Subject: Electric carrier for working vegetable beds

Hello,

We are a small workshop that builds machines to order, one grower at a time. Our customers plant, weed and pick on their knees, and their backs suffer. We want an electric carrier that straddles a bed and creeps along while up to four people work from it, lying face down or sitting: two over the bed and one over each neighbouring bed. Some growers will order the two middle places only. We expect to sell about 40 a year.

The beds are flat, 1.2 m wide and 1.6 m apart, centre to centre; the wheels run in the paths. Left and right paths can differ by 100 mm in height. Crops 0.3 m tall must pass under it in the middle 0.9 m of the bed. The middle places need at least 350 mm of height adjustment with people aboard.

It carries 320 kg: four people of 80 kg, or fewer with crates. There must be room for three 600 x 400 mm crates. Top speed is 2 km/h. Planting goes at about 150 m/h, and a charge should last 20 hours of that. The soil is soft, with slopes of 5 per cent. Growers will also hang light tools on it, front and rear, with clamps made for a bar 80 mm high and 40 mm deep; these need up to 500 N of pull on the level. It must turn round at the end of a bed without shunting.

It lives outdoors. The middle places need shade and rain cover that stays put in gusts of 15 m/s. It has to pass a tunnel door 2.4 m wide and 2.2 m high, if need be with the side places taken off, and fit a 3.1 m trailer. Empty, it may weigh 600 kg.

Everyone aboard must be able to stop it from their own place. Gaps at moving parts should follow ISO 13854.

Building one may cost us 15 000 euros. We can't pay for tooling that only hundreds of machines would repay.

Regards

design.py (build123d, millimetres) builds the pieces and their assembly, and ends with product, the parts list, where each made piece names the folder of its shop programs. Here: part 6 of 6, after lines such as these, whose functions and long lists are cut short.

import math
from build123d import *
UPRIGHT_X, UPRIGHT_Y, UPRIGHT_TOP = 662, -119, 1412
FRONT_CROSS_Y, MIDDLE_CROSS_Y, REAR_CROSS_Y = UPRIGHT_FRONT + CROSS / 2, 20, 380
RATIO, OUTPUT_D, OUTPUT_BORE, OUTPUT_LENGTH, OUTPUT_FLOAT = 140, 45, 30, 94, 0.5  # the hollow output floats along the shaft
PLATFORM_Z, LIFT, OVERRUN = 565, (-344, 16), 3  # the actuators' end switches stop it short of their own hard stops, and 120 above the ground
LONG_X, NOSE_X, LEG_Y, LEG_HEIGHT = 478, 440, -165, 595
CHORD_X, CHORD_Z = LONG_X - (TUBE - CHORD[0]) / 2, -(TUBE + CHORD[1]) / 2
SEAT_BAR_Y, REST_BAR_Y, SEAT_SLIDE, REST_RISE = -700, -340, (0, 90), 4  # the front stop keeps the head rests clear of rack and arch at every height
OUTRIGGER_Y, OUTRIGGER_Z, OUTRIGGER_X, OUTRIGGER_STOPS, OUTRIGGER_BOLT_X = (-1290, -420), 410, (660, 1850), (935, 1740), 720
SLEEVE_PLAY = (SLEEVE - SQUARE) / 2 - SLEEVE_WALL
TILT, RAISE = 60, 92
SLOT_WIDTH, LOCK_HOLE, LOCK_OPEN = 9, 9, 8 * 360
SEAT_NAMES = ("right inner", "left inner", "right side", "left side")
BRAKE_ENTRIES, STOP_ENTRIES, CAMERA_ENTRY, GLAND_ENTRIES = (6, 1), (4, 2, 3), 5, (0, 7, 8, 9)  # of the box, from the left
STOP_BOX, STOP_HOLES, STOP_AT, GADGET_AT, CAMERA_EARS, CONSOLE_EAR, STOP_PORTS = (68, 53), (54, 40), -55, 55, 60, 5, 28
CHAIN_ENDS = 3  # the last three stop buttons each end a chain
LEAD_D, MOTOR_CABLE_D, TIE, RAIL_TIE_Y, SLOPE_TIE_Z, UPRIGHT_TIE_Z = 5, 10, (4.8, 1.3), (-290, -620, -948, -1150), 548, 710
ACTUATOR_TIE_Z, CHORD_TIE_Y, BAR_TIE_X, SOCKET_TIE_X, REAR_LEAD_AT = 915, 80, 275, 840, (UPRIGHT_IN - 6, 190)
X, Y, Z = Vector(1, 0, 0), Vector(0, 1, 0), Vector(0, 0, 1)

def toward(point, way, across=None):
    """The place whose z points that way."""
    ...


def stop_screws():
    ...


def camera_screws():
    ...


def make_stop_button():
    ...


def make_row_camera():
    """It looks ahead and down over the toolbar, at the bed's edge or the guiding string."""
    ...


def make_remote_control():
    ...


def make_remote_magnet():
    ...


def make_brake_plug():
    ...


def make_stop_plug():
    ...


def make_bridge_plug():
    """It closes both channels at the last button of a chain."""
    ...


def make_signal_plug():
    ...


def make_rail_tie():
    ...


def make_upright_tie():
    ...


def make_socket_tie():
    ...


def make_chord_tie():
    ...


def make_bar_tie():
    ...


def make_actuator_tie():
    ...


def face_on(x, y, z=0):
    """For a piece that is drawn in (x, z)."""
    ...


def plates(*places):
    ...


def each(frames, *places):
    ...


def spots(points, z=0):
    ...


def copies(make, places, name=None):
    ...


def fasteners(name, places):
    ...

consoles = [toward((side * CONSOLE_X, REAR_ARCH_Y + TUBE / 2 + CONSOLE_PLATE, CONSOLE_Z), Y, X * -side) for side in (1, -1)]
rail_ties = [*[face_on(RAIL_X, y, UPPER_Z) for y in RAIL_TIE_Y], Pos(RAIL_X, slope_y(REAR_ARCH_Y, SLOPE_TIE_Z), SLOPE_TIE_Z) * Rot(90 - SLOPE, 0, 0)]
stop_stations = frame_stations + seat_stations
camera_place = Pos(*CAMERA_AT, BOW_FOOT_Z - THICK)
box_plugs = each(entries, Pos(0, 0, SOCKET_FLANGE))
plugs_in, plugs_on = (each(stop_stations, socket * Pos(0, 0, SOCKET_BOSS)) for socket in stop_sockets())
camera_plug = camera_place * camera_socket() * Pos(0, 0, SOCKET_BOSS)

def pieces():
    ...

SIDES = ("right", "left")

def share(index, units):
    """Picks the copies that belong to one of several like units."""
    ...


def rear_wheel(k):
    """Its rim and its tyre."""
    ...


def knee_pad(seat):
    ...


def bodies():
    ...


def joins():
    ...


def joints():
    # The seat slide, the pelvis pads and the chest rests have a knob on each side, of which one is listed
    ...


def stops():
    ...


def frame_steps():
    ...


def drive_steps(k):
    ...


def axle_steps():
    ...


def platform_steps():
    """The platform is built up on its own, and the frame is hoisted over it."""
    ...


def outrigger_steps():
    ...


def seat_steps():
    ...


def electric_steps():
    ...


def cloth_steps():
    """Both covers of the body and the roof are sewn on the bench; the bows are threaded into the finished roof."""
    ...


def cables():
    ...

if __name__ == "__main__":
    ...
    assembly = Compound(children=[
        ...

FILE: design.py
        *copies(make_stop_button, each(stop_stations, Pos(0, 0, STOP_BOX[1]))),  # Stop button
        *fasteners("Stop screw", each(stop_stations, *spots(stop_screws(), CONSOLE_EAR))),  # Stop screw
        *copies(make_row_camera, [camera_place]),  # Row camera
        *fasteners("Camera screw", each([camera_place], *spots(camera_screws(), CONSOLE_EAR))),  # Camera screw
        *copies(make_brake_plug, [box_plugs[k] for k in BRAKE_ENTRIES]),  # Brake plug
        *copies(make_stop_plug, [*[box_plugs[k] for k in STOP_ENTRIES], *plugs_in, *plugs_on[:-CHAIN_ENDS]]),  # Stop plug
        *copies(make_bridge_plug, plugs_on[-CHAIN_ENDS:]),  # Bridge plug
        *copies(make_signal_plug, [box_plugs[CAMERA_ENTRY], camera_plug]),  # Signal plug

        *copies(make_remote_control, each(consoles[1:], Pos(GADGET_AT, 0))),  # Remote control
        *copies(make_remote_magnet, each(consoles[1:], Pos(GADGET_AT, 0))),  # Remote magnet
        *copies(make_rail_tie, plates(*rail_ties)),  # Rail tie
        *copies(make_upright_tie, plates(Pos(UPRIGHT_X, UPRIGHT_Y, UPRIGHT_TIE_Z))),  # Upright tie
        *copies(make_socket_tie, plates(toward((SOCKET_TIE_X, OUTRIGGER_Y[0], OUTRIGGER_Z + SLEEVE_PLAY), X, -Y))),  # Socket tie
        *copies(make_actuator_tie, [toward((LONG_X, MIDDLE_CROSS_Y, ACTUATOR_TIE_Z), Z, -Y)]),  # Actuator tie
        *copies(make_chord_tie, [face_on(CHORD_X, CHORD_TIE_Y, PLATFORM_Z + CHORD_Z)]),  # Chord tie
        *copies(make_bar_tie, [toward((BAR_TIE_X, REST_BAR_Y, PLATFORM_Z + REST_RISE), -X, Z)]),  # Bar tie
    ])

    product = {
        "name": "Toutilo electric straddle carrier",
        "yearly": 40,
        "pieces": pieces(),
        "bodies": bodies(),
        "joins": joins(),
        "joints": joints(),
        "stops": stops(),
        "couples": [{"follows": f"{side} rotor", "drive": f"{side} drive", "ratio": RATIO, "between": share(k, 2)("Reducer input", "Reducer output"), "unit": True} for k, side in enumerate(SIDES)],
        "rolls": {
            "along": [0, -1, 0],
            "wheels": [*[[f"{side} drive", rear_wheel(k)[1]] for k, side in enumerate(SIDES)], *[[f"{side} front wheel", f"Front tyre-{k + 1}"] for k, side in enumerate(SIDES)]],
        },
        "drives": [
            *[{"joint": f"{side} drive", "by": share(k, 2)("Motor stator", "Motor rotor"), "rated": 190, "peak": 250, "speed": 125, "brake": True} for k, side in enumerate(SIDES)],
            # Two like actuators run in step, of which one is listed; the brake is their self-locking screws
            {"joint": "lift", "by": ["Actuator housing-1", "Actuator rod-1"], "rated": 6000, "peak": 6000, "speed": 5, "brake": True},
        ],
        "tools": [{"on": "Seat bar-1", "at": [0, SEAT_BAR_Y, PLATFORM_Z], "payload_kg": 320}],
        # 48 V, 40 A: battery, plug, main fuse, master switch, contactor, distribution block. The block feeds each motor driver (20 A)
        #   and the lift driver (10 A). Its 3 A way is fed from ahead of the contactor, for the converter.
        # Each driver's cable splits behind its gland: the power pair goes to the distribution block, and SAFE, GND, CANH and CANL go
        #   to the signal block, which the board's drivers plug feeds. The bus is terminated on the board and in the camera.
        # 24 V, 3 A: converter to the controller board, which feeds the safety relay, the radio receiver and the camera (0.4 A together).
        # Seven stop buttons (one on each seat, two on the arch, one at the rear) and the receiver's two stop contacts, which open on the
        #   remote's stop button or a lost link, lie in series in both input channels of the safety relay, which finds a short or a stuck channel.
        #   Either channel drops both of its outputs, with no software: SAFE, which enables the drivers and feeds the two brakes (0.5 A each),
        #   and FEED, for the contactor's coil (0.2 A). Each coil returns through a MOSFET on the board, whose watchdog resets a hung controller.
        #   The relay stays off until the remote's start key works the receiver's start contact, in series with the contactor's mirror contact.
        # Each wheel motor has a lead for its three phases (3 x 2.5 mm2, M17) and one for its Hall sensors and encoder (M16), both plugged into
        #   its driver, and a lead for its brake (M8), plugged into the control box.
        # Each actuator has one lead, with its motor's pair and its Hall sensor, to a channel of the lift driver (24 V, 4 A at full load).
        #   The lift runs only while its key on the remote is held.
        "cables": cables(),
        "order": [*frame_steps(), *drive_steps(0), *drive_steps(1), *axle_steps(), *platform_steps(), *outrigger_steps(), *electric_steps(), *seat_steps(), *cloth_steps()],
        "show": [
            {"move": {"lift": -300, "right side swivel": 15, "left side cross slide": -150}, "seconds": 1.2},
            {"move": {"roll": 900}, "seconds": 1.8, "steady": True},
            {"move": {"lift": 0} | {f"{seat} pad lock": LOCK_OPEN for seat in SEAT_NAMES[:2]}, "seconds": 1},
            {"move": {"seat slide": 60} | {f"{seat} {part}": to for seat in SEAT_NAMES[:2] for part, to in (("chest rest", RAISE), ("pelvis pad", TILT))}, "seconds": 1},
            {"move": {"roll": 400, "right caster": 180, "left caster": -180} | {f"{seat} pad lock": 0 for seat in SEAT_NAMES[:2]}, "seconds": 1.2},
        ],
        "carries": [{"on": [f"Chest cover-{k + 1}", f"Pelvis cover-{k + 1}", knee_pad(k)[2]], "newtons": 800} for k in range(len(SEAT_NAMES))],
        "spec": {"grams": 460000, "size": [None, 2930, 1960], "volts": 48, "watts": 1000, "run_hours": 20, "use": "outdoor"},
    }
